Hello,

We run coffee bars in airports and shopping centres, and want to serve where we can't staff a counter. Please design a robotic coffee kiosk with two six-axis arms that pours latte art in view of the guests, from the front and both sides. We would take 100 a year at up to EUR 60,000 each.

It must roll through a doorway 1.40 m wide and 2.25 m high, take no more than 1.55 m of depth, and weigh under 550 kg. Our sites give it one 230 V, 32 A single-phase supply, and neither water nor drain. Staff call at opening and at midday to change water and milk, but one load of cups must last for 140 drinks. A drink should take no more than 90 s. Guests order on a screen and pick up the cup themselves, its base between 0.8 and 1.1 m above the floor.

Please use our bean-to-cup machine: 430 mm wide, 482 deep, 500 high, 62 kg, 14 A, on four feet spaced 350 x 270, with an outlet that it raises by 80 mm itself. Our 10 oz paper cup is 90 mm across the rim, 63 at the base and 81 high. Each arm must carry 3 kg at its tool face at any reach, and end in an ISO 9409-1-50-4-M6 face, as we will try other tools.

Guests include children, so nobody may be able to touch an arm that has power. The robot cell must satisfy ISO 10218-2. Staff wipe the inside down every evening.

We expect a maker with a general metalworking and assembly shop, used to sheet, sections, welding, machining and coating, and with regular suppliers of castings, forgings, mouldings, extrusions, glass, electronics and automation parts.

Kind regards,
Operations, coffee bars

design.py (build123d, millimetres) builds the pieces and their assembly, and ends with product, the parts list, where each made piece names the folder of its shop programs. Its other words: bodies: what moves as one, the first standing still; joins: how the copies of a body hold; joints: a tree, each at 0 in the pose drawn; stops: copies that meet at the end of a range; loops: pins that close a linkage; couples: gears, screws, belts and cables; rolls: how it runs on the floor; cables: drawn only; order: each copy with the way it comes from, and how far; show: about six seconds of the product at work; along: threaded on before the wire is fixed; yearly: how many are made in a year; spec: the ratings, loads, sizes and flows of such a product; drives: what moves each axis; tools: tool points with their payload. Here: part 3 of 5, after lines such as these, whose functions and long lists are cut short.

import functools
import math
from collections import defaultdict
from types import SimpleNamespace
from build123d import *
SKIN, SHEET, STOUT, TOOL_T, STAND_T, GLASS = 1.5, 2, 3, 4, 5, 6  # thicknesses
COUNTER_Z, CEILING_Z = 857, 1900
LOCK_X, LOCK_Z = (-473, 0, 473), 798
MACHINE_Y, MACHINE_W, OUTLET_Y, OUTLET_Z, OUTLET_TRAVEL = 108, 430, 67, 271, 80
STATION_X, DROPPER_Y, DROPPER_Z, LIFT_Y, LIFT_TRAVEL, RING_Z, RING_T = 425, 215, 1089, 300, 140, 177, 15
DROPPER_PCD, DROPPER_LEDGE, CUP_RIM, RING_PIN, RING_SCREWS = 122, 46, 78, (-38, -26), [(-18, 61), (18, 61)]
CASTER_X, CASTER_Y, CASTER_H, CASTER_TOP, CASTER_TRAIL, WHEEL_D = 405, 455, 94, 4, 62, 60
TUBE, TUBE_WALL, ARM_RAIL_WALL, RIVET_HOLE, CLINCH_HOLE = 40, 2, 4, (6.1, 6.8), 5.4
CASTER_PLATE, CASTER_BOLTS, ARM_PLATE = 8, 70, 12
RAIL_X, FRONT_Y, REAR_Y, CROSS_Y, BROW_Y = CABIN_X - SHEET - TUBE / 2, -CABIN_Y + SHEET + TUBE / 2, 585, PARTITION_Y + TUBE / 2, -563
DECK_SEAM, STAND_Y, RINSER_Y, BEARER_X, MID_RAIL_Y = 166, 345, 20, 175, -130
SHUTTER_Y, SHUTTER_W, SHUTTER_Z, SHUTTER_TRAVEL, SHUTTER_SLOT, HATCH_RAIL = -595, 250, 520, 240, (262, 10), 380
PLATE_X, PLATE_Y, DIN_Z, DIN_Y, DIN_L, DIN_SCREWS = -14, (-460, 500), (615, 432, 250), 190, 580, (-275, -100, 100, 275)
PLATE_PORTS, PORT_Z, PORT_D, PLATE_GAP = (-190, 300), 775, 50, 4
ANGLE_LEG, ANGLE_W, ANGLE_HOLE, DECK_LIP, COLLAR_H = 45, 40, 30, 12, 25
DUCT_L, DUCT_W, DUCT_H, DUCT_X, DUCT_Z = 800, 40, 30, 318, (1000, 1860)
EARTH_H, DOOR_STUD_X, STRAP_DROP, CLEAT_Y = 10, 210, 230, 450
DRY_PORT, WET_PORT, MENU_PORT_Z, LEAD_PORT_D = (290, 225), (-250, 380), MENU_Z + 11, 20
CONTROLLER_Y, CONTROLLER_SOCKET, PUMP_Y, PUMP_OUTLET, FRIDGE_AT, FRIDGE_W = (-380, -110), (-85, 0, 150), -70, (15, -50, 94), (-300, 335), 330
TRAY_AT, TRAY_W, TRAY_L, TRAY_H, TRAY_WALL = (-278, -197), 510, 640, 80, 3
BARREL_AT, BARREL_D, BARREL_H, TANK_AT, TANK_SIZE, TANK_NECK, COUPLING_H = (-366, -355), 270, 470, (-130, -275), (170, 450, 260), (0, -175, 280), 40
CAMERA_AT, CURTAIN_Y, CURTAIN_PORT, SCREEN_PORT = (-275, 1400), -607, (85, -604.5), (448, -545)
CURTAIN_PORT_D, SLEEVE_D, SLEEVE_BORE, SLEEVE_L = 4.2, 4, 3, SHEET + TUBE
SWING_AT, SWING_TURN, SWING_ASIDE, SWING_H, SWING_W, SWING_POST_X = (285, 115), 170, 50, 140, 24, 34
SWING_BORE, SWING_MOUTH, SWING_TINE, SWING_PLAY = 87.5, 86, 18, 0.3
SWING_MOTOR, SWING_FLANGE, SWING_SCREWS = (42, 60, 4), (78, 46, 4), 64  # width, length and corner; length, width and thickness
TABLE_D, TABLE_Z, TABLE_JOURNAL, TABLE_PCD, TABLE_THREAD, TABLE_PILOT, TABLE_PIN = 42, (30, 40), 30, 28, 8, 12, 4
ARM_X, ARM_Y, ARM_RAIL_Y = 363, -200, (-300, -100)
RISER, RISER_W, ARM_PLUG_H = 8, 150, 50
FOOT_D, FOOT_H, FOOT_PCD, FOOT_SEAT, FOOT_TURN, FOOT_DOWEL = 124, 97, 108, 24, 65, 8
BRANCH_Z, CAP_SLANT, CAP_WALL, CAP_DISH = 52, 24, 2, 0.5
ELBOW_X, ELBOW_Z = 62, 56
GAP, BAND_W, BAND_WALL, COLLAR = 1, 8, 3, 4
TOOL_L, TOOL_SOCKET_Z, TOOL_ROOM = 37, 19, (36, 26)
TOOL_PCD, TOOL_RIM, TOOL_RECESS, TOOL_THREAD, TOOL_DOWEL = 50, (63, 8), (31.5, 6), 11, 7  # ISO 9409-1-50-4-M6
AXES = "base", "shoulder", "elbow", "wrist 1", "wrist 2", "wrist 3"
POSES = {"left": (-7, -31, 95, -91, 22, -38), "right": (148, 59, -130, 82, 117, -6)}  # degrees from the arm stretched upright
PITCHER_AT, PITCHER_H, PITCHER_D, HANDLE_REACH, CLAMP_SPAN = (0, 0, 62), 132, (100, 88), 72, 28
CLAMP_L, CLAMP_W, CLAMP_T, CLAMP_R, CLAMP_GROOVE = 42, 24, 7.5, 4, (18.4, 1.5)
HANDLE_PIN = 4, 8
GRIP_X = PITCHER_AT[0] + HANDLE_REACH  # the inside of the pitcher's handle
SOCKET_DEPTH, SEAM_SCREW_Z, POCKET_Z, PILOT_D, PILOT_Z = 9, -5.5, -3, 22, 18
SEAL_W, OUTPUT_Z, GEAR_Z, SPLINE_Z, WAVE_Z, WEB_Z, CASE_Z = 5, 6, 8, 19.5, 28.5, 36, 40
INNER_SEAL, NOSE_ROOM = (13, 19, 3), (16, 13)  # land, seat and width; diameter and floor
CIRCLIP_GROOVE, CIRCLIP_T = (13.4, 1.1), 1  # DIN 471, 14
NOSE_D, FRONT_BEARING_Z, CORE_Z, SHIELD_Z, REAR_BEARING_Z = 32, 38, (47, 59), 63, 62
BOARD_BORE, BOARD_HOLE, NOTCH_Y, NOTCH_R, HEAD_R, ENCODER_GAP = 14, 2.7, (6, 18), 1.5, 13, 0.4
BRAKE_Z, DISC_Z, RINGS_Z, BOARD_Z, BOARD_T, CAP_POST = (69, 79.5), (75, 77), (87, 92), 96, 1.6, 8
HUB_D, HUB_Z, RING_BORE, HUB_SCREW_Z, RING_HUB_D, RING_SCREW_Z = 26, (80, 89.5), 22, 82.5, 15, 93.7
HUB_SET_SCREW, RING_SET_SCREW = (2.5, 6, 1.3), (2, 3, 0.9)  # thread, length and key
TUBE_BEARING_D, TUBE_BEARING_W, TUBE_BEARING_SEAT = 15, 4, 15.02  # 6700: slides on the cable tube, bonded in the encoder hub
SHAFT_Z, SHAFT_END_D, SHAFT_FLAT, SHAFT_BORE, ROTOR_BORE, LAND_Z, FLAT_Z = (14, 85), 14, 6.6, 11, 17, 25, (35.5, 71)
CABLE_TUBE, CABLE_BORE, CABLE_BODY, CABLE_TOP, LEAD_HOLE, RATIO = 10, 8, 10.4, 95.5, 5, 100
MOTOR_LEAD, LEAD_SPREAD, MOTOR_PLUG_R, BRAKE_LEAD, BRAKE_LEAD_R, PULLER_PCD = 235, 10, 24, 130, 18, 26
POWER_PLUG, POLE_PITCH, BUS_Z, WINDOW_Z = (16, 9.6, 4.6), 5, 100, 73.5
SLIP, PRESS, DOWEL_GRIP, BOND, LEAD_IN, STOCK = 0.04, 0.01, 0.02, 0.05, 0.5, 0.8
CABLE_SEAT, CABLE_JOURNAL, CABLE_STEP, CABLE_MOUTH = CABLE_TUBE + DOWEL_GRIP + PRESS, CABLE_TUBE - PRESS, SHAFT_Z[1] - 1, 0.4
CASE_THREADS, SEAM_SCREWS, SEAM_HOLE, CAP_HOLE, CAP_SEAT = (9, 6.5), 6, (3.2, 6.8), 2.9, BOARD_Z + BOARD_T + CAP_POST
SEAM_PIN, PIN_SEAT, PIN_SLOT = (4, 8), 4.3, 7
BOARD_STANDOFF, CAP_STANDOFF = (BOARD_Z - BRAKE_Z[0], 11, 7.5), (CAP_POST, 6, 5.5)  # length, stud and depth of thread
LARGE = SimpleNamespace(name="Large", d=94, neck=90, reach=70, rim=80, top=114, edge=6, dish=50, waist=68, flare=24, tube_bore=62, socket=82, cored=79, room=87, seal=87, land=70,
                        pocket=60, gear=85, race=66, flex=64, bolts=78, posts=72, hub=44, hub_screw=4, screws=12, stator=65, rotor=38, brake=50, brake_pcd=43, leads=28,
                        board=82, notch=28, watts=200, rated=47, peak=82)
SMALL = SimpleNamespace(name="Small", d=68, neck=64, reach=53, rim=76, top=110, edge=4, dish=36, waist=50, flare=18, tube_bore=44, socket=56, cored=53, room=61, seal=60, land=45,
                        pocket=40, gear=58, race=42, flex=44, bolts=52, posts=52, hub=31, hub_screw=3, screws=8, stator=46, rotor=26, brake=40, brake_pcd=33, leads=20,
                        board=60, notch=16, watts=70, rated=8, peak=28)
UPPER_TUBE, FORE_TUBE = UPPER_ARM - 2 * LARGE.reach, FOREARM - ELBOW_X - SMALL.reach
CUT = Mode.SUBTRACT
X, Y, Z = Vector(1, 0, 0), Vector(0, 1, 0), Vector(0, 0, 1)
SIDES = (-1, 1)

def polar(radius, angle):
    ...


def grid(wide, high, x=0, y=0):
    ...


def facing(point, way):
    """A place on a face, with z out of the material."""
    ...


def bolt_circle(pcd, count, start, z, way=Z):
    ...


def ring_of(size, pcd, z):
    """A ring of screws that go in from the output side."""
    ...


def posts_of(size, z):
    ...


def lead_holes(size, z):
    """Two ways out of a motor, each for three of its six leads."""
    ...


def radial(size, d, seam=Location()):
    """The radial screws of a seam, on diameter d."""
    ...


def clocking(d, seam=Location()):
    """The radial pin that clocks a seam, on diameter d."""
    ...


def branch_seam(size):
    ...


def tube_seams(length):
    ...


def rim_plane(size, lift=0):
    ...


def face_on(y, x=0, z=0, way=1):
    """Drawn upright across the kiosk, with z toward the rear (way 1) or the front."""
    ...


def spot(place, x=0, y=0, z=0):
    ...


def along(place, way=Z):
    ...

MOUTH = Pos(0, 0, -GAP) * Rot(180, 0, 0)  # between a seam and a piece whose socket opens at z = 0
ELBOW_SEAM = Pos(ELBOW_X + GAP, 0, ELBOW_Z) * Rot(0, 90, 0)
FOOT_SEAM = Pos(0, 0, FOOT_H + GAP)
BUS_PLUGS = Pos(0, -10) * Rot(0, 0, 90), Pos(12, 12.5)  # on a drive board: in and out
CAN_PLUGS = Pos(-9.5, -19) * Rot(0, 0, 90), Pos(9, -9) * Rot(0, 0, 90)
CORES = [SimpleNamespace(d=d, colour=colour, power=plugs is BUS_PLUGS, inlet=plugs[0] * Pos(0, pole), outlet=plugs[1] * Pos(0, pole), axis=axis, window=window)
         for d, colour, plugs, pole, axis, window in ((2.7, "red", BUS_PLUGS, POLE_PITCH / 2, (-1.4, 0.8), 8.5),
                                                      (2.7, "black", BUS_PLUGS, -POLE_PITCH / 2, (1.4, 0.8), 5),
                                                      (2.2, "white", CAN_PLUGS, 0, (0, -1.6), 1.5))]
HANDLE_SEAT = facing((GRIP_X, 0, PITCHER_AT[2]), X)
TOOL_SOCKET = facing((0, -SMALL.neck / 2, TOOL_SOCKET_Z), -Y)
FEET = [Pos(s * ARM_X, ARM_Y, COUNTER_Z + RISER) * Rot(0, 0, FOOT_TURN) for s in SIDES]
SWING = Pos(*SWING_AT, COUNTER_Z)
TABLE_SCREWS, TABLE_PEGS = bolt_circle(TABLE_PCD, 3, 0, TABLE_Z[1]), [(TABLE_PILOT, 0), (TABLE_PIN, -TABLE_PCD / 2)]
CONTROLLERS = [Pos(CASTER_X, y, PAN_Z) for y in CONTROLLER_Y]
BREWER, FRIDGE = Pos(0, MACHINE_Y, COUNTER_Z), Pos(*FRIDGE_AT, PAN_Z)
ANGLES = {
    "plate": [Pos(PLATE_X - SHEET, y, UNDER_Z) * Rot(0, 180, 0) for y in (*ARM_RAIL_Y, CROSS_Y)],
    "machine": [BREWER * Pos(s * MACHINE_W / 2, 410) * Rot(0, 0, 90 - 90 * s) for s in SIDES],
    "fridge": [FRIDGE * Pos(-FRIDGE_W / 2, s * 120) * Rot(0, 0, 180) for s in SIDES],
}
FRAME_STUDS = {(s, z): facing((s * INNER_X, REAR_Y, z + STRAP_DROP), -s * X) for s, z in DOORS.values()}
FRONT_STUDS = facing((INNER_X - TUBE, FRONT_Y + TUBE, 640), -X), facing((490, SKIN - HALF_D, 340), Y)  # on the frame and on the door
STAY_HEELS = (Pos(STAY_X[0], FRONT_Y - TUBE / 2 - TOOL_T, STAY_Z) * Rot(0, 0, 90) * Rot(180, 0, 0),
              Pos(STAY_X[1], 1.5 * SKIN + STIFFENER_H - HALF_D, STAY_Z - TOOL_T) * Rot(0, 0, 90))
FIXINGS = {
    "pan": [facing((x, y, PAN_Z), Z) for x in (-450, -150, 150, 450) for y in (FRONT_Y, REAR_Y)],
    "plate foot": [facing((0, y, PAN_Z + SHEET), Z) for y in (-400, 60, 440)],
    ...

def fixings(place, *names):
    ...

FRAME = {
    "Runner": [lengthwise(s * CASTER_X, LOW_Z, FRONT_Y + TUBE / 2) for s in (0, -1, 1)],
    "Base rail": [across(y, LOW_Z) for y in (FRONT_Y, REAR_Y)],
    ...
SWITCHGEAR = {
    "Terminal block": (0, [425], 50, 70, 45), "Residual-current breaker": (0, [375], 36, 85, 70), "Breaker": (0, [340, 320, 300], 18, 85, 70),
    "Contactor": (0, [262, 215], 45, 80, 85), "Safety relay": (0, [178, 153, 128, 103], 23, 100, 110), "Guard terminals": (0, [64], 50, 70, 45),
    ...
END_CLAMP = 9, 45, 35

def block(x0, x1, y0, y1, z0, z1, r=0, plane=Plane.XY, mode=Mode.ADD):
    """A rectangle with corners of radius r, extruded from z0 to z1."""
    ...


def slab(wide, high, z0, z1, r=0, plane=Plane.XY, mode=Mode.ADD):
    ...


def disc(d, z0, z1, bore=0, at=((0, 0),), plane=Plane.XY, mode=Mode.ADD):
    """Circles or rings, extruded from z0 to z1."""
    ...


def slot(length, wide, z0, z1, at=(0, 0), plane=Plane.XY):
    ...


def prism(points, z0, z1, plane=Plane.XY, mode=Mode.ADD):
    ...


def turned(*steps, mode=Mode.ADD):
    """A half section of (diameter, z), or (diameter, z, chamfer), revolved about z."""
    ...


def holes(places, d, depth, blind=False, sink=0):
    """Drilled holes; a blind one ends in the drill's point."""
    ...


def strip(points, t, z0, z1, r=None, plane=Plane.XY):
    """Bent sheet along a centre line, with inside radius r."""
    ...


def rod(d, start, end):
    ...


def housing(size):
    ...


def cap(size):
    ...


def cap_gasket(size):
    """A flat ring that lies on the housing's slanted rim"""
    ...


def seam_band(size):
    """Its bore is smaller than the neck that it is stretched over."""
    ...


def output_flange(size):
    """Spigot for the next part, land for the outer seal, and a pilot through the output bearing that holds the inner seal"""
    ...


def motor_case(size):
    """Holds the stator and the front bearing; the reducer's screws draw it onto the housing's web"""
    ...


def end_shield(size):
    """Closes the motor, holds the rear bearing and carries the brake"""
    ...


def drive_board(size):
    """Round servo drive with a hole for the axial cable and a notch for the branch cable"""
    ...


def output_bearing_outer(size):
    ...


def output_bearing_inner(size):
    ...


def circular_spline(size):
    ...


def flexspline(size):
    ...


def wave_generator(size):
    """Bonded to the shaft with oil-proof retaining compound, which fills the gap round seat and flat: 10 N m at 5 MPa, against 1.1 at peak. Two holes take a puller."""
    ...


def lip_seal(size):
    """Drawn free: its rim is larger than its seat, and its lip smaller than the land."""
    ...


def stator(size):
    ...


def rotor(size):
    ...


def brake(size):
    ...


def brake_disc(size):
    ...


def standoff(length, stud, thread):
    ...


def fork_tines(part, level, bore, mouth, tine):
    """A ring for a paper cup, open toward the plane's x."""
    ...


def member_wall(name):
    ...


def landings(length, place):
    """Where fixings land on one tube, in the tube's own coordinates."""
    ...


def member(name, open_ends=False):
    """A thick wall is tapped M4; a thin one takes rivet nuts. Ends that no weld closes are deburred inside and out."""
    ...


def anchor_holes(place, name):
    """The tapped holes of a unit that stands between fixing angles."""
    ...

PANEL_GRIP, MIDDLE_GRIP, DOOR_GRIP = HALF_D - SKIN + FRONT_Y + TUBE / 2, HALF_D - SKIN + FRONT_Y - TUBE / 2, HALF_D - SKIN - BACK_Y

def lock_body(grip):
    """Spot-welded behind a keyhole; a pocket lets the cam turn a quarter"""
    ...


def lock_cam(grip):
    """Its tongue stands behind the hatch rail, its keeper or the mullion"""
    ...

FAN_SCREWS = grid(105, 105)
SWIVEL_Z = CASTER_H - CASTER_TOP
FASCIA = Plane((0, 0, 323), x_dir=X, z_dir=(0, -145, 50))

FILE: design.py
def make_coffee_machine():
    with BuildPart() as part:
        prism([(0, 315), (0, 323), (50, 468), (482, 468), (482, 15), (150, 15), (150, 228), (105, 315)], -MACHINE_W / 2, MACHINE_W / 2, Plane.YZ)
        disc(58.1, OUTLET_Z, OUTLET_Z + OUTLET_TRAVEL, at=[(0, OUTLET_Y)], mode=CUT)
        disc(52, OUTLET_Z, OUTLET_Z + OUTLET_TRAVEL, at=[(0, OUTLET_Y)])
        disc(40, 0, 15, at=grid(350, 270, 0, 315))
        holes(anchor_holes(BREWER, "machine"), 4, 10)
    return part.part


def make_drip_tray():
    """With its grate and the splash plate behind it."""
    with BuildPart() as part:
        prism([(12, 15), (0, 71), (4, 75), (150, 75), (150, 15)], -MACHINE_W / 2, MACHINE_W / 2, Plane.YZ)
        block(-205, 205, 148, 150, 75, 228)
        block(-32, 32, 0, 40, 15, 20, mode=CUT)
        with BuildSketch(Plane.XY.offset(75)):
            with Locations((0, 76)):
                with GridLocations(24, 0, 16, 1):
                    Rectangle(6, 110)
        extrude(amount=-4, mode=CUT)
    return part.part


def make_machine_screen():
    with BuildPart() as part:
        block(-68, 76, 24, 118, 0, 4, 3, FASCIA)
    return part.part


def make_coffee_spout():
    """The machine's own motor sets it to the height of the cup or pitcher"""
    with BuildPart() as part:
        turned((0, OUTLET_Z), (58, OUTLET_Z), (58, 202), (74, 202, 3), (74, 176, 5), (34, 176), (34, 166), (0, 166))
        disc(52.1, OUTLET_Z - OUTLET_TRAVEL, OUTLET_Z, mode=CUT)
        for s in SIDES:
            rod(9, (s * 8, 0, 170), (s * 16, 0, 148))
    return part.part


def make_steam_wand():
    top, tip = Vector(103, 67, 315), Vector(140, 32, 97)
    with BuildPart() as part:
        for d, start, end in ((8, -0.05, 0.25), (12, 0.25, 0.85), (17, 0.85, 1)):
            rod(d, top + (tip - top) * start, top + (tip - top) * end)
        fillet(part.edges().sort_by(Axis.Z)[0], 6)
        split(bisect_by=Plane.XY.offset(top.Z), keep=Keep.BOTTOM)
    return part.part


def make_bean_hopper():
    with BuildPart() as part:
        block(-125, 125, 70, 330, 468, 500, 10)
    return part.part


def make_pitcher_rinser():
    """A drop-in sink with a press-down jet"""
    with BuildPart() as part:
        slab(244, 134, 0, SKIN, 14)
        slab(200, 110, -36, 0, 12)
        slab(197, 107, -34.5, SKIN, 10.5, mode=CUT)
        disc(16, -34.5, -6)
        for wide, high in ((96, 10), (10, 96)):
            slab(wide, high, -10, -7, 4)
        disc(4.5, 0, SKIN, at=[(-112, 0), (112, 0)], mode=CUT)
    return part.part


# ---------------------------------------------------------------- Cup stations
def make_dropper_stand():
    """Holds a cup dropper over its lift and closes the back of the niche."""
    top, back = DROPPER_Z - COUNTER_Z, STAND_Y - DROPPER_Y
    with BuildPart() as part:
        strip([(-70, top - STAND_T / 2), (back, top - STAND_T / 2), (back, STAND_T / 2), (back + 50, STAND_T / 2)], STAND_T, -85, 85, plane=Plane.YZ)
        holes([Pos(0, 0, top)], 96, STAND_T)
        holes(bolt_circle(DROPPER_PCD, 3, 90, top), 5, STAND_T)
        holes(fixings(Pos(STATION_X, DROPPER_Y, COUNTER_Z), "stands")[2:], 5, STAND_T)
    return part.part


def make_cup_dropper():
    with BuildPart() as part:
        turned((92, 0), (138, 0, 2), (138, 52, 2), (108, 52), (108, 74), (100, 74), (100, 60), (92, 60), (92, DROPPER_LEDGE), (87.5, DROPPER_LEDGE),
               (87.5, DROPPER_LEDGE - 3), (92, DROPPER_LEDGE - 3))
        holes(bolt_circle(DROPPER_PCD, 3, 90, 0, -Z), 4, 11)
    return part.part


def make_cup_magazine():
    with BuildPart() as part:
        disc(100, 60, 660, 96)
    return part.part


def make_cup_lift():
    """Stepper, lead screw and two guide rods between a foot and a head."""
    with BuildPart() as part:
        slab(42, 42, -40, 0, 4)
        slab(100, 50, 0, 4, 3)
        slab(60, 24, 4, RING_Z - 24 - LIFT_TRAVEL)
        disc(8, 4, 216, at=[(-20, 0), (0, 0), (20, 0)])
        slab(56, 20, 216, 224)
        disc(4.5, 0, 4, at=[(-43, 0), (43, 0)], mode=CUT)
    return part.part


CARRIAGE_SCREWS = [(x, y + DROPPER_Y - LIFT_Y) for x, y in RING_SCREWS]


def make_lift_carriage():
    with BuildPart() as part:
        slab(60, 22, RING_Z - 24, 216)
        block(-30, 30, -34, 0, RING_Z - 24, RING_Z)
        disc(8.1, 0, 216, at=[(-20, 0), (0, 0), (20, 0)], mode=CUT)
        disc(4, RING_Z - 12, RING_Z, at=CARRIAGE_SCREWS, mode=CUT)
    return part.part


def make_cup_ring():
    """Catches a dropped cup by its taper."""
    with BuildPart() as part:
        disc(112, 0, RING_T)
        block(-30, 30, 0, LIFT_Y - DROPPER_Y - 12, 0, RING_T, 2)
        disc(72, 0, RING_T, mode=CUT)
        disc(4.5, 0, RING_T, at=RING_SCREWS, mode=CUT)
        disc(6 - DOWEL_GRIP, 0, RING_T, at=[RING_PIN], mode=CUT)
    return part.part


def make_swing_drive():
    """Its NEMA 17 motor hangs through the counter and locates it; its flange is bedded in silicone"""
    (side, length, corner), (long, wide, thick) = SWING_MOTOR, SWING_FLANGE
    with BuildPart() as part:
        slab(side, side, -length, 0, corner)
        chamfer(part.faces().sort_by(Axis.Z)[0].edges(), LEAD_IN)
        slab(long, wide, 0, thick, corner)
        disc(TABLE_D, thick, TABLE_Z[0], TABLE_JOURNAL)
        holes(fixings(SWING, "swing"), 5, thick)
    return part.part


def make_swing_table():
    """The drive's output flange, with a pilot and a clocking pin"""
    with BuildPart() as part:
        disc(TABLE_JOURNAL - SLIP, SWING_FLANGE[2] + GAP, TABLE_Z[0])
        disc(TABLE_D, *TABLE_Z)
        for d, x in TABLE_PEGS:
            disc(d, TABLE_Z[1], TABLE_Z[1] + TOOL_T, at=[(x, 0)])
        chamfer(part.edges().group_by(Axis.Z)[-1], LEAD_IN)
        holes(TABLE_SCREWS, 4, TABLE_THREAD)
    return part.part


def make_swing_fork():
    """Cranked round the niche's edge. The right lift leaves a cup hanging in it by the rim, so that the left arm's fork has room underneath"""
    x, y = STATION_X - SWING_AT[0], DROPPER_Y - SWING_AT[1]
    foot, top, half = TABLE_Z[1] + TOOL_T / 2, SWING_H - TOOL_T / 2, SWING_W / 2
    with BuildPart() as part:
        strip([(0, foot), (SWING_POST_X, foot), (SWING_POST_X, top), (x, top)], TOOL_T, -half, half, plane=Plane.XZ)
        block(x - half, x + half, -half, y, SWING_H - TOOL_T, SWING_H)
        for s, radius in ((-1, half), (1, half + SWING_W)):
            fillet(part.edges().filter_by(Axis.Z).sort_by_distance((x + s * half, -s * half, top))[0], radius)
        fork_tines(part, Plane((x, y, SWING_H - TOOL_T), x_dir=(-y, x, 0), z_dir=Z), SWING_BORE, SWING_MOUTH, SWING_TINE)
        disc(TABLE_D, TABLE_Z[1], TABLE_Z[1] + TOOL_T)
        for d, at in TABLE_PEGS:
            holes([Pos(at, 0, TABLE_Z[1] + TOOL_T)], d + SWING_PLAY, TOOL_T)
        holes([Pos(0, 0, TOOL_T) * p for p in TABLE_SCREWS], 4.5, TOOL_T)
    return part.part


# ---------------------------------------------------------------- Bought units in the bays
def make_din_rail():
    with BuildPart() as part:
        half = [(13.5, 0), (13.5, 6.5), (17.5, 6.5), (17.5, 7.5), (12.5, 7.5), (12.5, 1)]  # EN 60715, 35 x 7.5
        prism(half + [(-y, z) for y, z in reversed(half)], -DIN_L / 2, DIN_L / 2, Plane.YZ)
        disc(5, 0, 1, at=[(x, 0) for x in DIN_SCREWS], mode=CUT)
    return part.part


def din_case(wide, high, deep):
    """A case with a raised front and a foot that clips behind the rail's lips."""
    with BuildPart() as part:
        slab(wide, high, 4.5, deep)
        slab(wide - 4, 30, deep, deep + 5, 1)
        slab(wide, 35, 6.5, 7.5, mode=CUT)
        slab(wide, 31, 4.5, 6.5, mode=CUT)
    return part.part


def make_arm_controller():
    with BuildPart() as part:
        slab(250, 200, 0, 150, 6)
        slab(120, 244, 0, SHEET, 4)
        disc(5, 0, SHEET, at=[(0, -112), (0, 112)], mode=CUT)
        holes([Pos(CONTROLLER_SOCKET)], 23, 12)
    return part.part


def make_water_pump():
    with BuildPart() as part:
        slab(80, 210, 0, SHEET, 6)
        slab(50, 100, SHEET, 24)
        disc(70, -75, 20, at=[(0, 52)], plane=Plane.XZ)
        block(-42, 42, 10, 94, 20, 75, 10, Plane.XZ)
        disc(5, 0, SHEET, at=[(0, -95), (0, 95)], mode=CUT)
        holes([Pos(PUMP_OUTLET)], 8, 14)
    return part.part


def make_hose_divider():
    with BuildPart() as part:
        disc(8, -14, 4)
        slab(34, 16, 4, 28, 7)
    return part.part


def make_milk_fridge():
    with BuildPart() as part:
        for inset, front, rear in ((0, -200, 160), (5, 160, 164), (0, 164, 200)):  # case, gasket and door
            block(inset - FRIDGE_W / 2, FRIDGE_W / 2 - inset, front, rear, 12 + inset, 450 - inset, 0 if inset else 8)
        disc(30, 0, 12, at=grid(260, 290, 0, -20))
        holes(anchor_holes(FRIDGE, "fridge"), 4, 10)
    return part.part


def make_water_barrel():
    """Fresh water. Barrel and waste tank are drawn empty"""
    with BuildPart() as part:
        turned((0, 0), (BARREL_D, 0, 12), (BARREL_D, 340), (56, 420), (56, BARREL_H), (52, BARREL_H), (52, 419), (BARREL_D - 3, 339), (BARREL_D - 3, 1.5, 11), (0, 1.5))
    return part.part


def make_barrel_probe():
    """A cap with a quick coupling and a level sensor; its soft suction hose hangs from the stem."""
    with BuildPart() as part:
        turned((0, COUPLING_H), (18, COUPLING_H), (18, 15), (62, 15), (62, 0), (51.6, 0), (51.6, -20), (10, -20), (10, -40), (0, -40))
    return part.part


def make_waste_tank():
    """Low enough to pass under the open shutter."""
    (wide, long, high), (x, y, neck) = TANK_SIZE, TANK_NECK
    with BuildPart() as part:
        slab(wide, long, 0, high, 20)
        disc(56, high, neck, at=[(x, y)])
        slab(wide - 4, long - 4, 2, high - 2, 18, mode=CUT)
        disc(52, high - 2, neck, at=[(x, y)], mode=CUT)
    return part.part


def make_tank_cap():
    """With two quick couplings and a float switch."""
    with BuildPart() as part:
        turned((0, 15), (62, 15), (62, 0), (51.6, 0), (51.6, -20), (10, -20), (10, -40), (30, -40), (30, -70), (0, -70))
        disc(22, 15, COUPLING_H, at=[(-15, 0), (15, 0)])
    return part.part


def make_spill_tray():
    with BuildPart() as part:
        slab(TRAY_W, TRAY_L, 0, TRAY_H, 10)
        slab(TRAY_W - 2 * TRAY_WALL, TRAY_L - 2 * TRAY_WALL, TRAY_WALL, TRAY_H, 10 - TRAY_WALL, mode=CUT)
    return part.part


def make_cable_duct():
    """Its fingers, which close over the leads, are drawn as two plain walls"""
    with BuildPart() as part:
        slab(DUCT_W, DUCT_L, 0, DUCT_H)
        slab(DUCT_W - 2 * SKIN, DUCT_L, SKIN, DUCT_H, mode=CUT)
    return part.part


def make_deck_collar():
    """Stands well above any puddle on the deck."""
    with BuildPart() as part:
        turned((PORT_D - 6, -6, 1), (PORT_D - 0.5, -6), (PORT_D - 0.5, 0), (PORT_D + 14, 0), (PORT_D + 14, 3), (PORT_D, 3), (PORT_D, COLLAR_H), (PORT_D - 6, COLLAR_H, 1))
    return part.part


def make_leak_sensor():
    with BuildPart() as part:
        slab(30, 50, 0, 14, 4)
    return part.part


def make_fan():
    with BuildPart() as part:
        slab(120, 120, 0, 25, 6)
        disc(114, 0, 25, 44, mode=CUT)
        with BuildSketch(Plane.XY.offset(8)):
            with PolarLocations(39, 7):
                Rectangle(40, 16)
        extrude(amount=3)
        disc(4, 0, 25, at=FAN_SCREWS, mode=CUT)
    return part.part


def make_emergency_stop_button():
    """Its contact block, which clips on after the nut, is drawn as a plain stem"""
    with BuildPart() as part:
        turned((0, -45), (19, -45), (19, -14), (22, -14), (22, 0), (30, 0), (30, 10), (20, 10), (20, 16), (40, 16), (40, 28, 5), (0, 28))
    return part.part


def push_button():
    """Nearly flush, with its contacts in its stem."""
    with BuildPart() as part:
        turned((0, -45), (19, -45), (19, -14), (22, -14), (22, 0), (28, 0), (28, 2, 1), (18, 2), (18, 1.5), (0, 1.5))
    return part.part


def make_reset_button():
    return push_button()


def make_brake_release_button():
    return push_button()


def make_service_switch():
    """Drawn at RUN, with its key out."""
    with BuildPart() as part:
        turned((0, -45), (19, -45), (19, -14), (22, -14), (22, 0), (30, 0), (30, 10, 1), (20, 10), (20, 20, 1), (0, 20))
        slab(2, 9, 12, 20, mode=CUT)
    return part.part


def make_mains_isolator():
    """Its switch body, which clips on after the nut, is drawn as a plain stem"""
    with BuildPart() as part:
        turned((0, -45), (19, -45), (19, -14), (22, -14), (22, 0), (0, 0))
        slab(64, 64, 0, 14, 5)
        slab(10, 46, 14, 28, 3)
    return part.part


def make_cable_gland():
    with BuildPart() as part:
        turned((12, -10), (25, -10), (25, 0), (32, 0), (32, 22, 4), (12, 22))
    return part.part


def make_earth_stud():
    """A weld stud with its lug, toothed washer and nut."""
    with BuildPart() as part:
        turned((0, 0), (11, 0), (11, 3), (5, 3), (5, EARTH_H, 0.5), (0, EARTH_H))
        with BuildSketch(Plane.XY.offset(3)):
            RegularPolygon(4, 6, major_radius=False)
        extrude(amount=4)
    return part.part


def lock_nut(d):
    with BuildPart() as part:
        with BuildSketch():
            RegularPolygon(d / 2 + 2.5, 6, major_radius=False)
            Circle(d / 2, mode=CUT)
        extrude(amount=5)
    return part.part


def grommet(d):
    with BuildPart() as part:
        turned((d - 6, -6), (d - 1, -6), (d + 2, -SHEET), (d, -SHEET), (d, 0), (d + 8, 0), (d + 8, 2), (d - 6, 2, 1))
    return part.part


# ---------------------------------------------------------------- Standard parts
def screw(d, length, head, key):
    """head: its outline from the shank up, as (diameter, z)."""
    top = head[-1][1]
    with BuildPart() as part:
        turned((0, -length), (d, -length, 0.12 * d), *head, (0, top))
        with BuildSketch(Plane.XY.offset(top)):
            RegularPolygon(key / 2, 6, major_radius=False)
        extrude(amount=-0.55 * (top - head[0][1]), mode=CUT)
    return part.part


def cap_screw(d, length):
    across_head, key = {2.5: (4.5, 2), 3: (5.5, 2.5), 4: (7, 3), 6: (10, 5), 8: (13, 6)}[d]
    return screw(d, length, [(d, 0), (across_head, 0), (across_head, d, 0.1 * d)], key)


def button_screw(d, length):
    across_head, high, key = {2.5: (4.7, 1.4, 1.5), 4: (7.6, 2.2, 2.5)}[d]
    return screw(d, length, [(d, 0), (across_head, 0), (across_head, 0.2 * high), (0.8 * across_head, 0.65 * high), (0.42 * across_head, high)], key)


def set_screw(d, length, key):
    with BuildPart() as part:
        turned((0, -length), (d, -length, 0.2 * d), (d, 0, 0.08 * d), (0, 0))
        with BuildSketch():
            RegularPolygon(key / 2, 6, major_radius=False)
        extrude(amount=-0.5 * d, mode=CUT)
    return part.part


def make_seam_screw():
    return screw(3, 10, [(3, -1.86), (6.72, 0)], 2)


def make_housing_screw():
    return screw(2.9, 13, [(2.9, 0), (5.6, 0), (5.6, 2.2, 0.8)], 2)


def make_rivet_nut():
    """M4 with a small countersunk head, as set in a tube's wall."""
    d, head = RIVET_HOLE
    with BuildPart() as part:
        turned((4.6, 0), (head, 0), (d, (d - head) / 2), (d, -TUBE_WALL), (7.6, -TUBE_WALL), (7.6, -3.2), (d, -3.2), (d, -11, 0.4), (4, -11), (4, -3.2), (4.6, -3.2))
    return part.part


def make_clinch_nut():
    with BuildPart() as part:
        turned((4, -0.9), (CLINCH_HOLE, -0.9), (CLINCH_HOLE, 0), (7.9, 0), (7.9, 2), (4, 2))
    return part.part


def dowel(d, length):
    with BuildPart() as part:
        turned((0, 0), (d, 0, 0.1 * d), (d, length, 0.1 * d), (0, length))
    return part.part


# ---------------------------------------------------------------- Pieces that are one size of a family
def make_runner():
    return member("Runner")


def make_base_rail():
    return member("Base rail")


def make_front_upright():
    return member("Front upright", open_ends=True)


def make_rear_upright():
    return member("Rear upright", open_ends=True)


def make_base_side_rail():
    return member("Base side rail")


def make_counter_side_rail():
    return member("Counter side rail")


def make_front_rail():
    return member("Front rail")


def make_hatch_rail():
    """Butt-welded between the front rails; the shutter rises through it, and the light curtain's lead comes down through it in a bed of silicone."""
    with BuildPart() as part:
        add(member("Hatch rail"))
        slot(*SHUTTER_SLOT, -TUBE / 2, TUBE / 2, (0, SHUTTER_Y - FRONT_Y))
        disc(CURTAIN_PORT_D, -TUBE / 2, TUBE / 2, at=[(CURTAIN_PORT[0], CURTAIN_PORT[1] - FRONT_Y)], mode=CUT)
    return part.part


def make_counter_rail():
    return member("Counter rail")


def make_partition_rail():
    return member("Partition rail")


def make_deck_bearer():
    return member("Deck bearer")


def make_arm_rail():
    return member("Arm rail")


def make_cabin_upright():
    return member("Cabin upright")


def make_roof_side_rail():
    return member("Roof side rail")


def make_roof_rail():
    return member("Roof rail")


def make_large_housing():
    return housing(LARGE)


def make_large_cap():
    return cap(LARGE)


def make_large_cap_gasket():
    return cap_gasket(LARGE)


def make_large_seam_band():
    return seam_band(LARGE)


def make_large_output_flange():
    return output_flange(LARGE)


def make_large_motor_case():
    return motor_case(LARGE)


def make_large_end_shield():
    return end_shield(LARGE)


def make_large_drive_board():
    return drive_board(LARGE)


def make_large_circular_spline():
    return circular_spline(LARGE)


def make_large_flexspline():
    return flexspline(LARGE)


def make_large_wave_generator():
    return wave_generator(LARGE)


def make_large_output_bearing_outer():
    return output_bearing_outer(LARGE)


def make_large_output_bearing_inner():
    return output_bearing_inner(LARGE)


def make_large_stator():
    return stator(LARGE)


def make_large_rotor():
    return rotor(LARGE)


def make_large_brake():
    return brake(LARGE)


def make_large_brake_disc():
    return brake_disc(LARGE)


def make_large_lip_seal():
    return lip_seal(LARGE)


def make_small_housing():
    return housing(SMALL)


def make_small_cap():
    return cap(SMALL)


def make_small_cap_gasket():
    return cap_gasket(SMALL)


def make_small_seam_band():
    return seam_band(SMALL)


def make_small_output_flange():
    return output_flange(SMALL)


def make_small_motor_case():
    return motor_case(SMALL)


def make_small_end_shield():
    return end_shield(SMALL)


def make_small_drive_board():
    return drive_board(SMALL)


def make_small_circular_spline():
    return circular_spline(SMALL)


def make_small_flexspline():
    return flexspline(SMALL)


def make_small_wave_generator():
    return wave_generator(SMALL)


def make_small_output_bearing_outer():
    return output_bearing_outer(SMALL)


def make_small_output_bearing_inner():
    return output_bearing_inner(SMALL)


def make_small_stator():
    return stator(SMALL)


def make_small_rotor():
    return rotor(SMALL)


def make_small_brake():
    return brake(SMALL)


def make_small_brake_disc():
    return brake_disc(SMALL)


def make_small_lip_seal():
    return lip_seal(SMALL)


def make_board_standoff():
    return standoff(*BOARD_STANDOFF)


def make_cap_standoff():
    return standoff(*CAP_STANDOFF)


def make_panel_lock_body():
    return lock_body(PANEL_GRIP)


def make_panel_lock_cam():
    return lock_cam(PANEL_GRIP)


def make_middle_lock_body():
    return lock_body(MIDDLE_GRIP)


def make_middle_lock_cam():
    return lock_cam(MIDDLE_GRIP)


def make_door_lock_body():
    return lock_body(DOOR_GRIP)


def make_door_lock_cam():
    return lock_cam(DOOR_GRIP)


def make_sensor_nut():
    return lock_nut(12)


def make_terminal_block():
    return din_case(*SWITCHGEAR["Terminal block"][2:])


def make_residual_current_breaker():
    return din_case(*SWITCHGEAR["Residual-current breaker"][2:])


def make_breaker():
    return din_case(*SWITCHGEAR["Breaker"][2:])


def make_contactor():
    return din_case(*SWITCHGEAR["Contactor"][2:])


def make_arm_contactor():
    return din_case(*SWITCHGEAR["Arm contactor"][2:])


def make_safety_relay():
    return din_case(*SWITCHGEAR["Safety relay"][2:])


def make_io_module():
    return din_case(*SWITCHGEAR["IO module"][2:])


def make_lift_driver():
    return din_case(*SWITCHGEAR["Lift driver"][2:])


def make_arm_supply():
    return din_case(*SWITCHGEAR["Arm supply"][2:])


def make_control_supply():
    return din_case(*SWITCHGEAR["Control supply"][2:])


def make_arm_fuse():
    return din_case(*SWITCHGEAR["Arm fuse"][2:])


def make_control_fuse():
    return din_case(*SWITCHGEAR["Control fuse"][2:])


def make_logic_fuse():
    return din_case(*SWITCHGEAR["Logic fuse"][2:])


def make_guard_terminals():
    return din_case(*SWITCHGEAR["Guard terminals"][2:])


def make_network_switch():
    return din_case(*SWITCHGEAR["Network switch"][2:])


def make_end_clamp():
    return din_case(*END_CLAMP)


def make_computer():
    return din_case(*SWITCHGEAR["Computer"][2:])


def make_panel_nut():
    return lock_nut(22)


def make_gland_nut():
    return lock_nut(25)


def make_cable_grommet():
    return grommet(PORT_D)


def make_lead_grommet():
    return grommet(LEAD_PORT_D)


def make_reducer_screw():
    return cap_screw(3, 40)


def make_hub_set_screw():
    return set_screw(*HUB_SET_SCREW)


def make_ring_set_screw():
    return set_screw(*RING_SET_SCREW)


def make_seam_pin():
    return dowel(*SEAM_PIN)


def make_large_flange_screw():
    return cap_screw(4, 16)


def make_small_flange_screw():
    return cap_screw(3, 16)


def make_brake_screw():
    return cap_screw(2.5, 12)


def make_cap_screw():
    return button_screw(2.5, 6)


def make_panel_screw():
    return button_screw(4, 10)


def make_frame_screw():
    return button_screw(4, 16)


def make_clamp_screw():
    """DIN 653, M4 x 12."""
    with BuildPart() as part:
        turned((0, -12), (4, -12, 0.5), (4, 0), (16, 0, 0.4), (16, 3.5, 0.4), (0, 3.5))
    return part.part


def make_handle_pin():
    return dowel(*HANDLE_PIN)


def make_ring_screw():
    return cap_screw(4, 25)


def make_tool_screw():
    return cap_screw(6, 12)


def make_foot_bolt():
    return cap_screw(6, 45)


def make_caster_bolt():
    return cap_screw(8, 12)


def make_foot_dowel():
    return dowel(5, 28)


def make_tool_dowel():
    return dowel(6, 10)


def make_ring_pin():
    return dowel(6, 45)


# ---------------------------------------------------------------- Where each copy goes, what holds it, and in which order
PLACES, BODIES = defaultdict(list), defaultdict(list, frame=[])
JOINS, JOINTS, LOOPS, COUPLES, DRIVES, STOPS, TOOLS, CABLES, WHEELS = [], [], [], [], [], [], [], [], []
CLEAR = 1400  # a move that leaves the kiosk


def numbers(vector):
    return [round(v, 6) for v in vector]


def copy(piece, place, body="frame"):
    PLACES[piece].append(place)
    BODIES[body].append(name := f"{piece}-{len(PLACES[piece])}")
    return name


def put(names, *moves):
    """A step of the order. The moves lead from the copy's place outward."""
    step = {"put": [names] if isinstance(names, str) else list(names)}
    if len(moves) == 1:
        step.update({"from": numbers(moves[0].normalized()), "travel": round(moves[0].length)})
    elif moves:
        step["path"] = [numbers(move) for move in moves]
    return [step]


def group(name, steps, *moves):
    return [{"group": name, "steps": steps}, *put("@" + name, *moves)]


def fasten(seats, piece="Panel screw", body="frame", travel=14):
    """Screws on their seats, one step for each direction."""
    ways = defaultdict(list)
    for seat in seats:
        ways[tuple(numbers(along(seat)))].append(copy(piece, seat, body))
    return [step for way, names in ways.items() for step in put(names, Vector(way) * travel)]


def join(kind, name, *others):
    JOINS.extend([name, other, kind] for other in others)
    return name


def screw_to_frame(*names):
    return fasten([seat for name in names for seat in FIXINGS[name]], "Frame screw", travel=20)


def clinch(sheet, seats, stack):
    """Nuts pressed into the far face of a sheet, which lies `stack` under the screws' seats."""
    return put([join("press", copy("Clinch nut", seat * Pos(0, 0, -stack) * Rot(180, 0, 0)), sheet) for seat in seats], along(seats[0]) * -8)


def earth(sheet, seat, body="frame"):
    return put(join("weld", copy("Earth stud", seat, body), sheet), along(seat) * 60)

def hinge(name, on, moves, place, **more):
    JOINTS.append({"name": name, "type": "hinge", "on": on, "moves": moves, "at": numbers(place.position), "axis": numbers(along(place)), **more})


def slide(name, moves, at, span, unit, **rating):
    """An upright, driven slide inside a bought unit."""
    JOINTS.append({"name": name, "type": "slide", "on": "frame", "moves": moves, "at": numbers(at), "axis": numbers(Z), "range": span})
    DRIVES.append({"joint": name, "by": unit, **rating})


def hand_slide(name, at, way, travel, pair, **more):
    """A slide that is moved by hand; the pair of copies meets at both its ends."""
    JOINTS.append({"name": name, "type": "slide", "on": "frame", "moves": name, "at": numbers(at), "axis": numbers(way), "range": [0, travel], **more})
    STOPS.extend({"joint": name, "at": end, "between": pair} for end in (0, travel))


def cam_lock(kind, name, place, sheet, body="frame"):
    """The body is welded on before coating and its cam goes in afterward; they are listed in one step"""
    pair = [join("weld", copy(f"{kind} lock body", place, body), sheet), copy(f"{kind} lock cam", place, name)]
    hinge(name, body, name, facing(spot(place, z=10), -along(place)), range=[0, 90], holds_by=pair)
    STOPS.extend({"joint": name, "at": end, "between": pair} for end in (0, 90))
    return put(pair, along(place) * 80)


def way_through(d, corners, body="frame", place=Location()):
    """Points and directions of a cable along straight runs, with bends of three diameters."""
    line = [spot(place, *corner) for corner in corners]
    ways = [(b - a).normalized() for a, b in zip(line, line[1:])]
    points = [(line[0], ways[0])]
    for corner, before, after in zip(line[1:], ways, ways[1:]):
        leg = 3 * d * math.tan(math.radians(before.get_angle(after)) / 2)
        points += [(corner - before * leg, before), (corner + after * leg, after)]
    points.append((line[-1], ways[-1]))
    return [[body, numbers(p), numbers(w)] for k, (p, w) in enumerate(points) if k == 0 or (p - points[k - 1][0]).length > 0.5]


def backward(through):
    return [[body, point, [-v for v in way]] for body, point, way in reversed(through)]


def cable(d, through, finish="black rubber"):
    CABLES.append({"d": d, "finish": finish, "through": through})


def motor(size, label, at, body, out_body):
    """Frameless motor on its hollow shaft, with brake and encoder ring. Gives the steps, the shaft, and stator and rotor."""
    name, fast, up = size.name, f"{label} rotor", along(at) * 70
    shaft, case, shield = copy("Rotor shaft", at, fast), copy(f"{name} motor case", at, body), copy(f"{name} end shield", at, body)
    magnets, coils = join("glue", copy(f"{name} rotor", at, fast), shaft), join("glue", copy(f"{name} stator", at, body), case)
    spindle = put(shaft) + put(magnets, up)
    for z, seat, way in ((FRONT_BEARING_Z, case, -up), (REAR_BEARING_Z, shield, up)):
        rings = [join("press", copy("Bearing inner ring", at * Pos(0, 0, z), fast), shaft), join("glue", copy("Bearing outer ring", at * Pos(0, 0, z), body), seat)]
        spindle += put(rings, way)
    steps = put(case) + put(coils, up) + group(f"{label} spindle", spindle, up) + put(shield, up)
    steps += put([join("glue", copy("Lead bush", at * p, body), shield) for p in lead_holes(size, BRAKE_Z[0])], up)
    steps += fasten([at * p for p in posts_of(size, BRAKE_Z[0])], "Board standoff", body, 30)
    steps += put([copy(f"{name} brake", at, body), copy(f"{name} brake disc", at, fast)], up)
    steps += fasten([at * p for p in bolt_circle(size.brake_pcd, 2, 90, BRAKE_Z[1] - 3.5)], "Brake screw", body, 30)
    hub, seat = copy("Encoder hub", at, fast), Pos(0, 0, HUB_Z[1] - TUBE_BEARING_W)
    encoder = put(hub) + put(join("glue", copy("Motor encoder ring", at, fast), hub), up)
    encoder += put([join("glue", copy("Tube bearing outer ring", at * seat, fast), hub), copy("Tube bearing inner ring", at * seat, out_body)], up)
    steps += group(f"{label} encoder", encoder, up) + fasten([at * facing((SHAFT_FLAT + HUB_SET_SCREW[1], 0, HUB_SCREW_Z), X)], "Hub set screw", fast, 8)
    return steps, shaft, [coils, magnets]


def drive(size, at, body):
    """The board with its plugs and read head, and the leads of motor and brake. The motor's plug faces outward, and its leads have a loop to pull it by."""
    top, under, up = at * Pos(0, 0, BOARD_Z + BOARD_T), at * Pos(0, 0, BOARD_Z), along(at) * 20
    board = copy(f"{size.name} drive board", under, body)
    above = [copy(piece, top * plug, body) for piece, plugs in (("Bus plug", BUS_PLUGS), ("CAN plug", CAN_PLUGS)) for plug in plugs]
    below = [copy(piece, under * Rot(0, 0, angle) * Pos(r, 0) * Rot(180, 0, 0), body)
             for piece, r, angle in (("Motor plug", MOTOR_PLUG_R, MOTOR_LEAD), ("Brake plug", BRAKE_LEAD_R, BRAKE_LEAD), ("Encoder read head", HEAD_R, 0))]
    join("solder", board, *above, *below)
    loop, mouth = size.leads + 9, BOARD_Z - 1
    for k, colour in enumerate(("red", "red", "yellow", "yellow", "blue", "blue")):
        (x, y, _), contact = Vector(polar(size.leads, SIDES[k // 3] * LEAD_SPREAD)) + Vector(polar(0.9, 120 * (k % 3 - 1))), 2 * k - 5
        corners = [(x, y, CORE_Z[1] + 2), (x, y, BRAKE_Z[1] + 3), (loop, contact, mouth - 8), (loop, contact, mouth), (MOTOR_PLUG_R, contact, mouth)]
        cable(1.5, way_through(1.5, corners, body, at * Rot(0, 0, MOTOR_LEAD)), f"{colour} plastic")
    for x, colour in ((-0.6, "red"), (0.6, "black")):
        cable(1, way_through(1, [(x, 0, BRAKE_Z[1]), (x, 0, BOARD_Z - 5)], body, at * Pos(*polar(BRAKE_LEAD_R, BRAKE_LEAD))), f"{colour} plastic")
    return put(board) + put(above, up) + put(below, -up)


def module(size, label, at, out, body, out_body, turns, span):
    """One joint without its cap: the housing lies at `at` on body, the output flange at `out` on out_body; turns names the one that moves."""
    name, up, fast = size.name, along(at) * 130, f"{label} rotor"
    shell = copy(f"{name} housing", at, body)
    motor_steps, shaft, pair = motor(size, label, at, body, out_body)
    wave, cup = join("glue", copy(f"{name} wave generator", at, fast), shaft), copy(f"{name} flexspline", out, out_body)
    reducer = [copy(f"{name} circular spline", at, body), copy(f"{name} output bearing outer", at, body), copy(f"{name} output bearing inner", out, out_body), cup]
    steps = put(shell) + group(f"{label} motor", motor_steps, up) + put(wave, -up) + put(copy("Circlip", at * Pos(0, 0, WAVE_Z - CIRCLIP_T), fast), -up) + put(reducer, -up)
    steps += fasten([at * p for p in ring_of(size, size.bolts, GEAR_Z)], "Reducer screw", body, 50)
    steps += put(join("press", copy(f"{name} lip seal", at, body), shell), -up)
    hub = copy(f"{name} output flange", out, out_body)
    output = put(hub) + clock(size, out, hub, out_body) + put(join("press", copy("Cable tube", out, out_body), hub), up)
    output += put(join("press", copy("Inner seal", out * Pos(0, 0, PILOT_Z - INNER_SEAL[2]), out_body), hub), up)
    steps += group(f"{label} output", output, -up)  # on flange sealant, which keeps the grease from the screw holes
    steps += fasten([out * p for p in ring_of(size, size.hub, POCKET_Z)], f"{name} flange screw", out_body, 30)
    steps += put(copy("Output encoder ring", out, out_body), up)
    steps += fasten([out * facing((CABLE_JOURNAL / 2 + RING_SET_SCREW[1], 0, RING_SCREW_Z), X)], "Ring set screw", out_body, 5)
    steps += group(f"{label} drive", drive(size, at, body), up)
    steps += fasten([at * p for p in posts_of(size, BOARD_Z + BOARD_T)], "Cap standoff", body, 30)
    steps += put(join("glue", copy(f"{name} cap gasket", at * rim_plane(size).location * Pos(0.3, 0), body), shell), up)
    hinge(label, out_body if turns == body else body, turns, at, range=span)
    hinge(fast, body, fast, at * Pos(0, 0, CORE_Z[0]))
    COUPLES.append({"follows": fast, "drive": label, "ratio": RATIO if turns == body else -RATIO, "between": [wave, cup], "unit": True})
    DRIVES.append({"joint": label, "by": pair, "rated": size.rated, "peak": size.peak, "speed": 180, "brake": True})
    return steps


def clock(size, seam, spigot, body):
    seat = clocking(size.socket - 2 * PIN_SEAT, seam)
    return put(join("press", copy("Seam pin", seat, body), spigot), along(seat) * 12)


def close_cap(size, at, body):
    """Clips the plugged cores to the board, and screws the cap on."""
    board = f"{size.name} drive board-{len(PLACES[size.name + ' cap']) + 1}"
    clips = put([join("snap", copy("Core clip", at * Pos(0, 0, BOARD_Z + BOARD_T) * plug, body), board) for plug in BUS_PLUGS], along(at) * 60)
    return clips + put(copy(f"{size.name} cap", at, body), along(at) * 60) + fasten([at * p for p in posts_of(size, CAP_SEAT + CAP_WALL)], "Cap screw", body, 20)


def close_seam(size, seam, body, travel=12):
    """Radial screws, and the rubber band over their heads."""
    return fasten(radial(size, size.neck - 0.1, seam), "Seam screw", body, travel) + [{"put": [copy(f"{size.name} seam band", seam, body)], "in_place": "opened"}]


def axial_lead(core, at, out, body, out_body):
    """One core, from its inlet plug down the hollow axis."""
    (x, y, _), (u, v) = core.inlet.position, core.axis
    over = [(x, v, BUS_Z), (u, v, HUB_Z[0])] if core.power else [(x, y + 12.5, BUS_Z), (u, v, BUS_Z)]
    return (way_through(core.d, [(x, y, BUS_Z), *over, (u, v, BRAKE_Z[0])], body, at)
            + way_through(core.d, [(u, v, OUTPUT_Z), (u, v, 0)], out_body, out))


def branch_lead(core, size, at, body):
    """One core, from its outlet plug through the board's notch and over the motor into the side branch."""
    (x, y, _), (u, v), seam = core.outlet.position, core.axis, branch_seam(size)
    over = [(size.notch + 5.5, y, BUS_Z)] if core.power else [(x, y + 5, BUS_Z), (size.notch + 9, NOTCH_Y[0] + 4, BUS_Z)]
    window = [(reach, core.window, WINDOW_Z) for reach in (size.room / 2 - 7.5, size.reach - 14)]
    return way_through(core.d, [(x, y, BUS_Z), *over, *window, spot(seam, u, v, -12), spot(seam, u, v, -4)], body, at)


def arm_places(side, pose):
    """Housings, output flanges and links of an arm. The right arm has both tubes' far ends fitted half a turn round."""
    right = side == "right"
    flip, large, small = Rot(0, 0, 180 * right), branch_seam(LARGE), branch_seam(SMALL)
    out1 = FEET[right] * FOOT_SEAM
    at1 = out1 * Rot(0, 0, pose[0] - FOOT_TURN)
    out2 = at1 * large
    at2 = out2 * Rot(0, 0, 180 + pose[1])
    upper = at2 * large * Pos(0, 0, -GAP)
    at3 = upper * tube_seams(UPPER_TUBE)[1] * flip * large.inverse()
    out3 = at3 * Rot(0, 0, 180 + (-pose[2] if right else pose[2]))
    fore = out3 * MOUTH * ELBOW_SEAM * Pos(0, 0, -GAP)
    at4 = fore * tube_seams(FORE_TUBE)[1] * flip * small.inverse()
    out4 = at4 * Rot(0, 0, 180 - pose[3])
    at5 = out4 * small.inverse()
    out5 = at5 * Rot(0, 0, 180 - pose[4])
    at6 = out5 * small.inverse()
    out6 = at6 * Rot(0, 0, 270 + pose[5])
    return [at1, at2, at3, at4, at5, at6], [out1, out2, out3, out4, out5, out6], upper, fore


def bolt_on(piece, face, body, pins=()):
    """A tool's plate, with its dowel and other pins pressed in, on a tool flange."""
    plate, out = copy(piece, face, body), along(face) * 20
    steps = put(plate) + put(join("press", copy("Tool dowel", face * Pos(0, TOOL_PCD / 2, TOOL_T - 10), body), plate), -out)
    for pin, seat in pins:
        steps += put(join("press", copy(pin, face * seat, body), plate), along(face * seat) * 20)
    return group(piece.lower(), steps, out) + fasten([face * p for p in bolt_circle(TOOL_PCD, 4, 45, TOOL_T)], "Tool screw", body)


def clamp_pitcher(face, body):
    """The pitcher comes off for washing without a tool, and goes back on its pin."""
    grip = face * Pos(GRIP_X + 2 - CLAMP_GROOVE[1], 0, PITCHER_AT[2]) * Rot(0, 90, 0)
    steps = bolt_on("Pitcher bracket", face, body, [("Handle pin", HANDLE_SEAT * Pos(0, 0, -TOOL_T))])
    steps += put(copy("Pitcher", face * Pos(PITCHER_AT) * Rot(-90, 0, 0) * Pos(0, 0, -PITCHER_H / 2), body), along(grip) * 6, along(face) * 120)
    steps += put(join("clamp", copy("Handle clamp", grip, body), "Pitcher-1"), along(grip) * 30)
    return steps + fasten([grip * p for p in bolt_circle(CLAMP_SPAN, 2, 0, CLAMP_T)], "Clamp screw", body, 20)


def arm(side):
    """Builds an arm from the foot out."""
    pose, right = POSES[side], side == "right"
    at, out, upper, fore = arm_places(side, pose)
    links = ["frame"] + [f"{side} {link}" for link in ("turret", "upper arm", "forearm", "wrist link 1", "wrist link 2", "hand")]
    labels = [f"{side} {axis}" for axis in AXES]
    sizes = [LARGE] * 3 + [SMALL] * 3
    housed, driven = [links[k] for k in (1, 2, 2, 3, 4, 5)], [links[k] for k in (0, 1, 3, 4, 5, 6)]
    drawn = [pose[0] - 180 * right, pose[1], -pose[2] if right else pose[2], -pose[3], -pose[4], pose[5]]
    branch = [a * branch_seam(size) for a, size in zip(at, sizes)]

    def joint(k, seam, way, size, body):
        limit = 150 if k == 2 else 175  # the bare arm's range; the controller also keeps it off counter, glass and the other arm
        steps = module(sizes[k], labels[k], at[k], out[k], housed[k], driven[k], links[k + 1], [-limit - drawn[k], limit - drawn[k]])
        return group(f"{labels[k]} joint", steps, along(seam) * way * 20) + close_seam(size, seam, body) if k else steps

    def link(piece, place, seam, size, body):
        return put(copy(piece, place, body), along(place) * 20) + close_seam(size, seam, body)

    def tube(piece, place, far, size, body):
        name, near = copy(piece, place, body), place * Pos(0, 0, GAP)
        pinned = put(name) + clock(size, near, name, body) + clock(size, far, name, body)
        return group(f"{side} {piece.lower()}", pinned, along(place) * 20) + close_seam(size, near, body)

    foot = put(copy("Arm riser", Pos(FEET[right].position - Z * RISER)), Z * 30) + put(copy("Arm foot", FEET[right]), Z * 30)
    foot += fasten([FEET[right] * p for p in bolt_circle(FOOT_PCD, 4, 0, FOOT_SEAT)], "Foot bolt", travel=130)
    steps = joint(0, out[0], 1, LARGE, links[0]) + joint(1, out[1], 1, LARGE, links[1])
    steps += tube("Upper arm tube", upper, branch[2], LARGE, links[2]) + joint(2, branch[2], -1, LARGE, links[2])
    steps += link("Elbow", out[2] * MOUTH, out[2], LARGE, links[3]) + tube("Forearm tube", fore, branch[3], SMALL, links[3])
    for k in (3, 4, 5):
        steps += joint(k, branch[k], -1, SMALL, links[k])
    tool = out[5] * MOUTH
    face = tool * Pos(0, 0, TOOL_L)
    steps += link("Tool flange", tool, out[5], SMALL, links[6]) + fasten([tool * TOOL_SOCKET], "Tool socket", links[6], 20)
    TOOLS.append({"on": f"Tool flange-{1 + right}", "at": numbers(face.position), "payload_kg": 3})
    steps += clamp_pitcher(face, links[6]) if right else bolt_on("Cup fork", face, links[6])

    # The bus runs from the controller through every board, and ends on the sixth; only the CAN pair goes on to the tool socket.
    # The leads are threaded with their plugs on, and the caps go on last
    x, socket = ARM_X if right else -ARM_X, CONTROLLERS[right] * Pos(CONTROLLER_SOCKET)
    for core in CORES:
        axial = [axial_lead(core, at[k], out[k], housed[k], driven[k]) for k in range(6)]
        sideways = [branch_lead(core, sizes[k], at[k], housed[k]) for k in range(6)]
        beside, start = Pos(*core.axis, core.axis[0]), spot(socket, z=ARM_PLUG_H)
        riser = [(start.X, start.Y, 500), (x, ARM_Y, 600)] if right else [(start.X, start.Y, PORT_Z), (start.X, ARM_Y, PORT_Z), (x, ARM_Y, PORT_Z)]
        bend = way_through(8, [(0, 0, 20), (0, 0, ELBOW_Z), (ELBOW_X, 0, ELBOW_Z)], links[3], out[2] * MOUTH * beside)
        for through in (way_through(8, [start, *riser, (x, ARM_Y, COUNTER_Z)], place=beside) + backward(axial[0]), sideways[0] + backward(axial[1]),
                        sideways[1] + backward(sideways[2]), axial[2] + bend + backward(sideways[3]), axial[3] + backward(sideways[4]), axial[4] + backward(sideways[5])):
            cable(core.d, through, f"{core.colour} plastic")
        if not core.power:
            tail = way_through(3, [(0, 0, 7), (0, 0, TOOL_SOCKET_Z), (0, 15 - SMALL.neck / 2 - core.axis[1], TOOL_SOCKET_Z)], links[6], tool * beside)
            cable(2, axial[5] + tail, f"{core.colour} plastic")
    for k in range(6):
        steps += close_cap(sizes[k], at[k], housed[k])
    return foot + group(f"{side} arm", steps, Z * 30, -Y * CLEAR) + close_seam(LARGE, out[0], links[0], 40) + fasten([socket], "Arm plug")


def frame(weld_ons):
    """MIG-welds tubes, plates, studs and bolt cases in a jig. Only then are the holes made, each side of the frame from one bushed template, within 0.2;
    that of counter, deck and arm plates locates on the partition rail. They are plugged for coating; then the rivet nuts are set and the casters bolted on.
    """
    steps, tubes, nuts = [], [], defaultdict(list)
    for name, members in FRAME.items():
        for length, place in members:
            ends = [spot(place, s * length / 2, s * TUBE / 2, s * TUBE / 2) for s in SIDES]
            span, tube = [sorted(pair) for pair in zip(*ends)], copy(name, place)
            for other, other_span in tubes:
                laps = sorted(min(a[1], b[1]) - max(a[0], b[0]) for a, b in zip(span, other_span))
                if abs(laps[0]) < 0.01 and laps[1] > TUBE / 2:
                    join("weld", tube, other)
            tubes.append((tube, span))
            steps += put(tube, Z * 2000) if steps else put(tube)
            for at in landings(length, place) if member_wall(name) == TUBE_WALL else ():
                nuts[tuple(numbers(along(place * at)))].append(join("stake", copy("Rivet nut", place * at), tube))  # upset behind the wall
    for s in SIDES:
        place = Pos(s * ARM_X, ARM_Y, COUNTER_Z - SHEET - ARM_PLATE)
        steps += put(join("weld", copy("Arm plate", place), "Arm rail-1", "Arm rail-2"), Z * 30, -Y * CLEAR)
    corners = grid(2 * CASTER_X, 2 * CASTER_Y)
    steps += put([join("weld", copy("Caster plate", Pos(x, y, CASTER_H)), f"Runner-{2 + (x > 0)}") for x, y in corners], -Z * 30)
    steps += weld_ons + put(join("weld", copy("Lock keeper", face_on(FRONT_Y - TUBE / 2 - STOUT, 0, LOCK_Z)), "Hatch rail-1"), -Y * 30)
    steps += put(join("weld", copy("Stay bracket", STAY_HEELS[0]), "Base rail-1"), -Y * 60) + earth("Front upright-2", FRONT_STUDS[0])
    for (s, _), seat in FRAME_STUDS.items():
        steps += earth(f"Rear upright-{1 + (s > 0)}", seat)
    steps += [step for way, names in nuts.items() for step in put(names, Vector(way) * 20)]
    for k, foot in enumerate(FEET, 1):
        steps += put([join("press", copy("Foot dowel", foot * p), f"Arm plate-{k}") for p in bolt_circle(FOOT_PCD, 2, 45, -RISER - SHEET - ARM_PLATE)], Z * 40)
    for k, (x, y) in enumerate(corners, 1):
        place, fork, wheel = Pos(x, y), f"caster {k}", f"wheel {k}"
        axle = place * Pos(0, -CASTER_TRAIL, WHEEL_D / 2) * Rot(0, 90, 0)
        steps += put([copy("Caster top", place), copy("Caster fork", place, fork), copy("Caster wheel", axle, wheel)], -Z * 30)
        hinge(f"caster swivel {k}", "frame", fork, place * Pos(0, 0, SWIVEL_Z - 4))
        hinge(f"caster axle {k}", fork, wheel, axle)
        WHEELS.append([f"caster axle {k}", f"Caster wheel-{k}"])
    return steps + fasten([facing((*at, SWIVEL_Z), -Z) for x, y in corners for at in grid(CASTER_BOLTS, CASTER_BOLTS, x, y)], "Caster bolt")


def anchor(name, foot_screw="Panel screw"):
    """Fixing angles, each with a screw through its foot and one through its slot."""
    steps = [step for heel in ANGLES[name] for step in put(copy("Fixing angle", heel), along(heel, X + Z) * 25)]
    return steps + fasten(FIXINGS[f"{name} angles"], foot_screw, travel=20) + fasten(FIXINGS[f"{name} slots"])
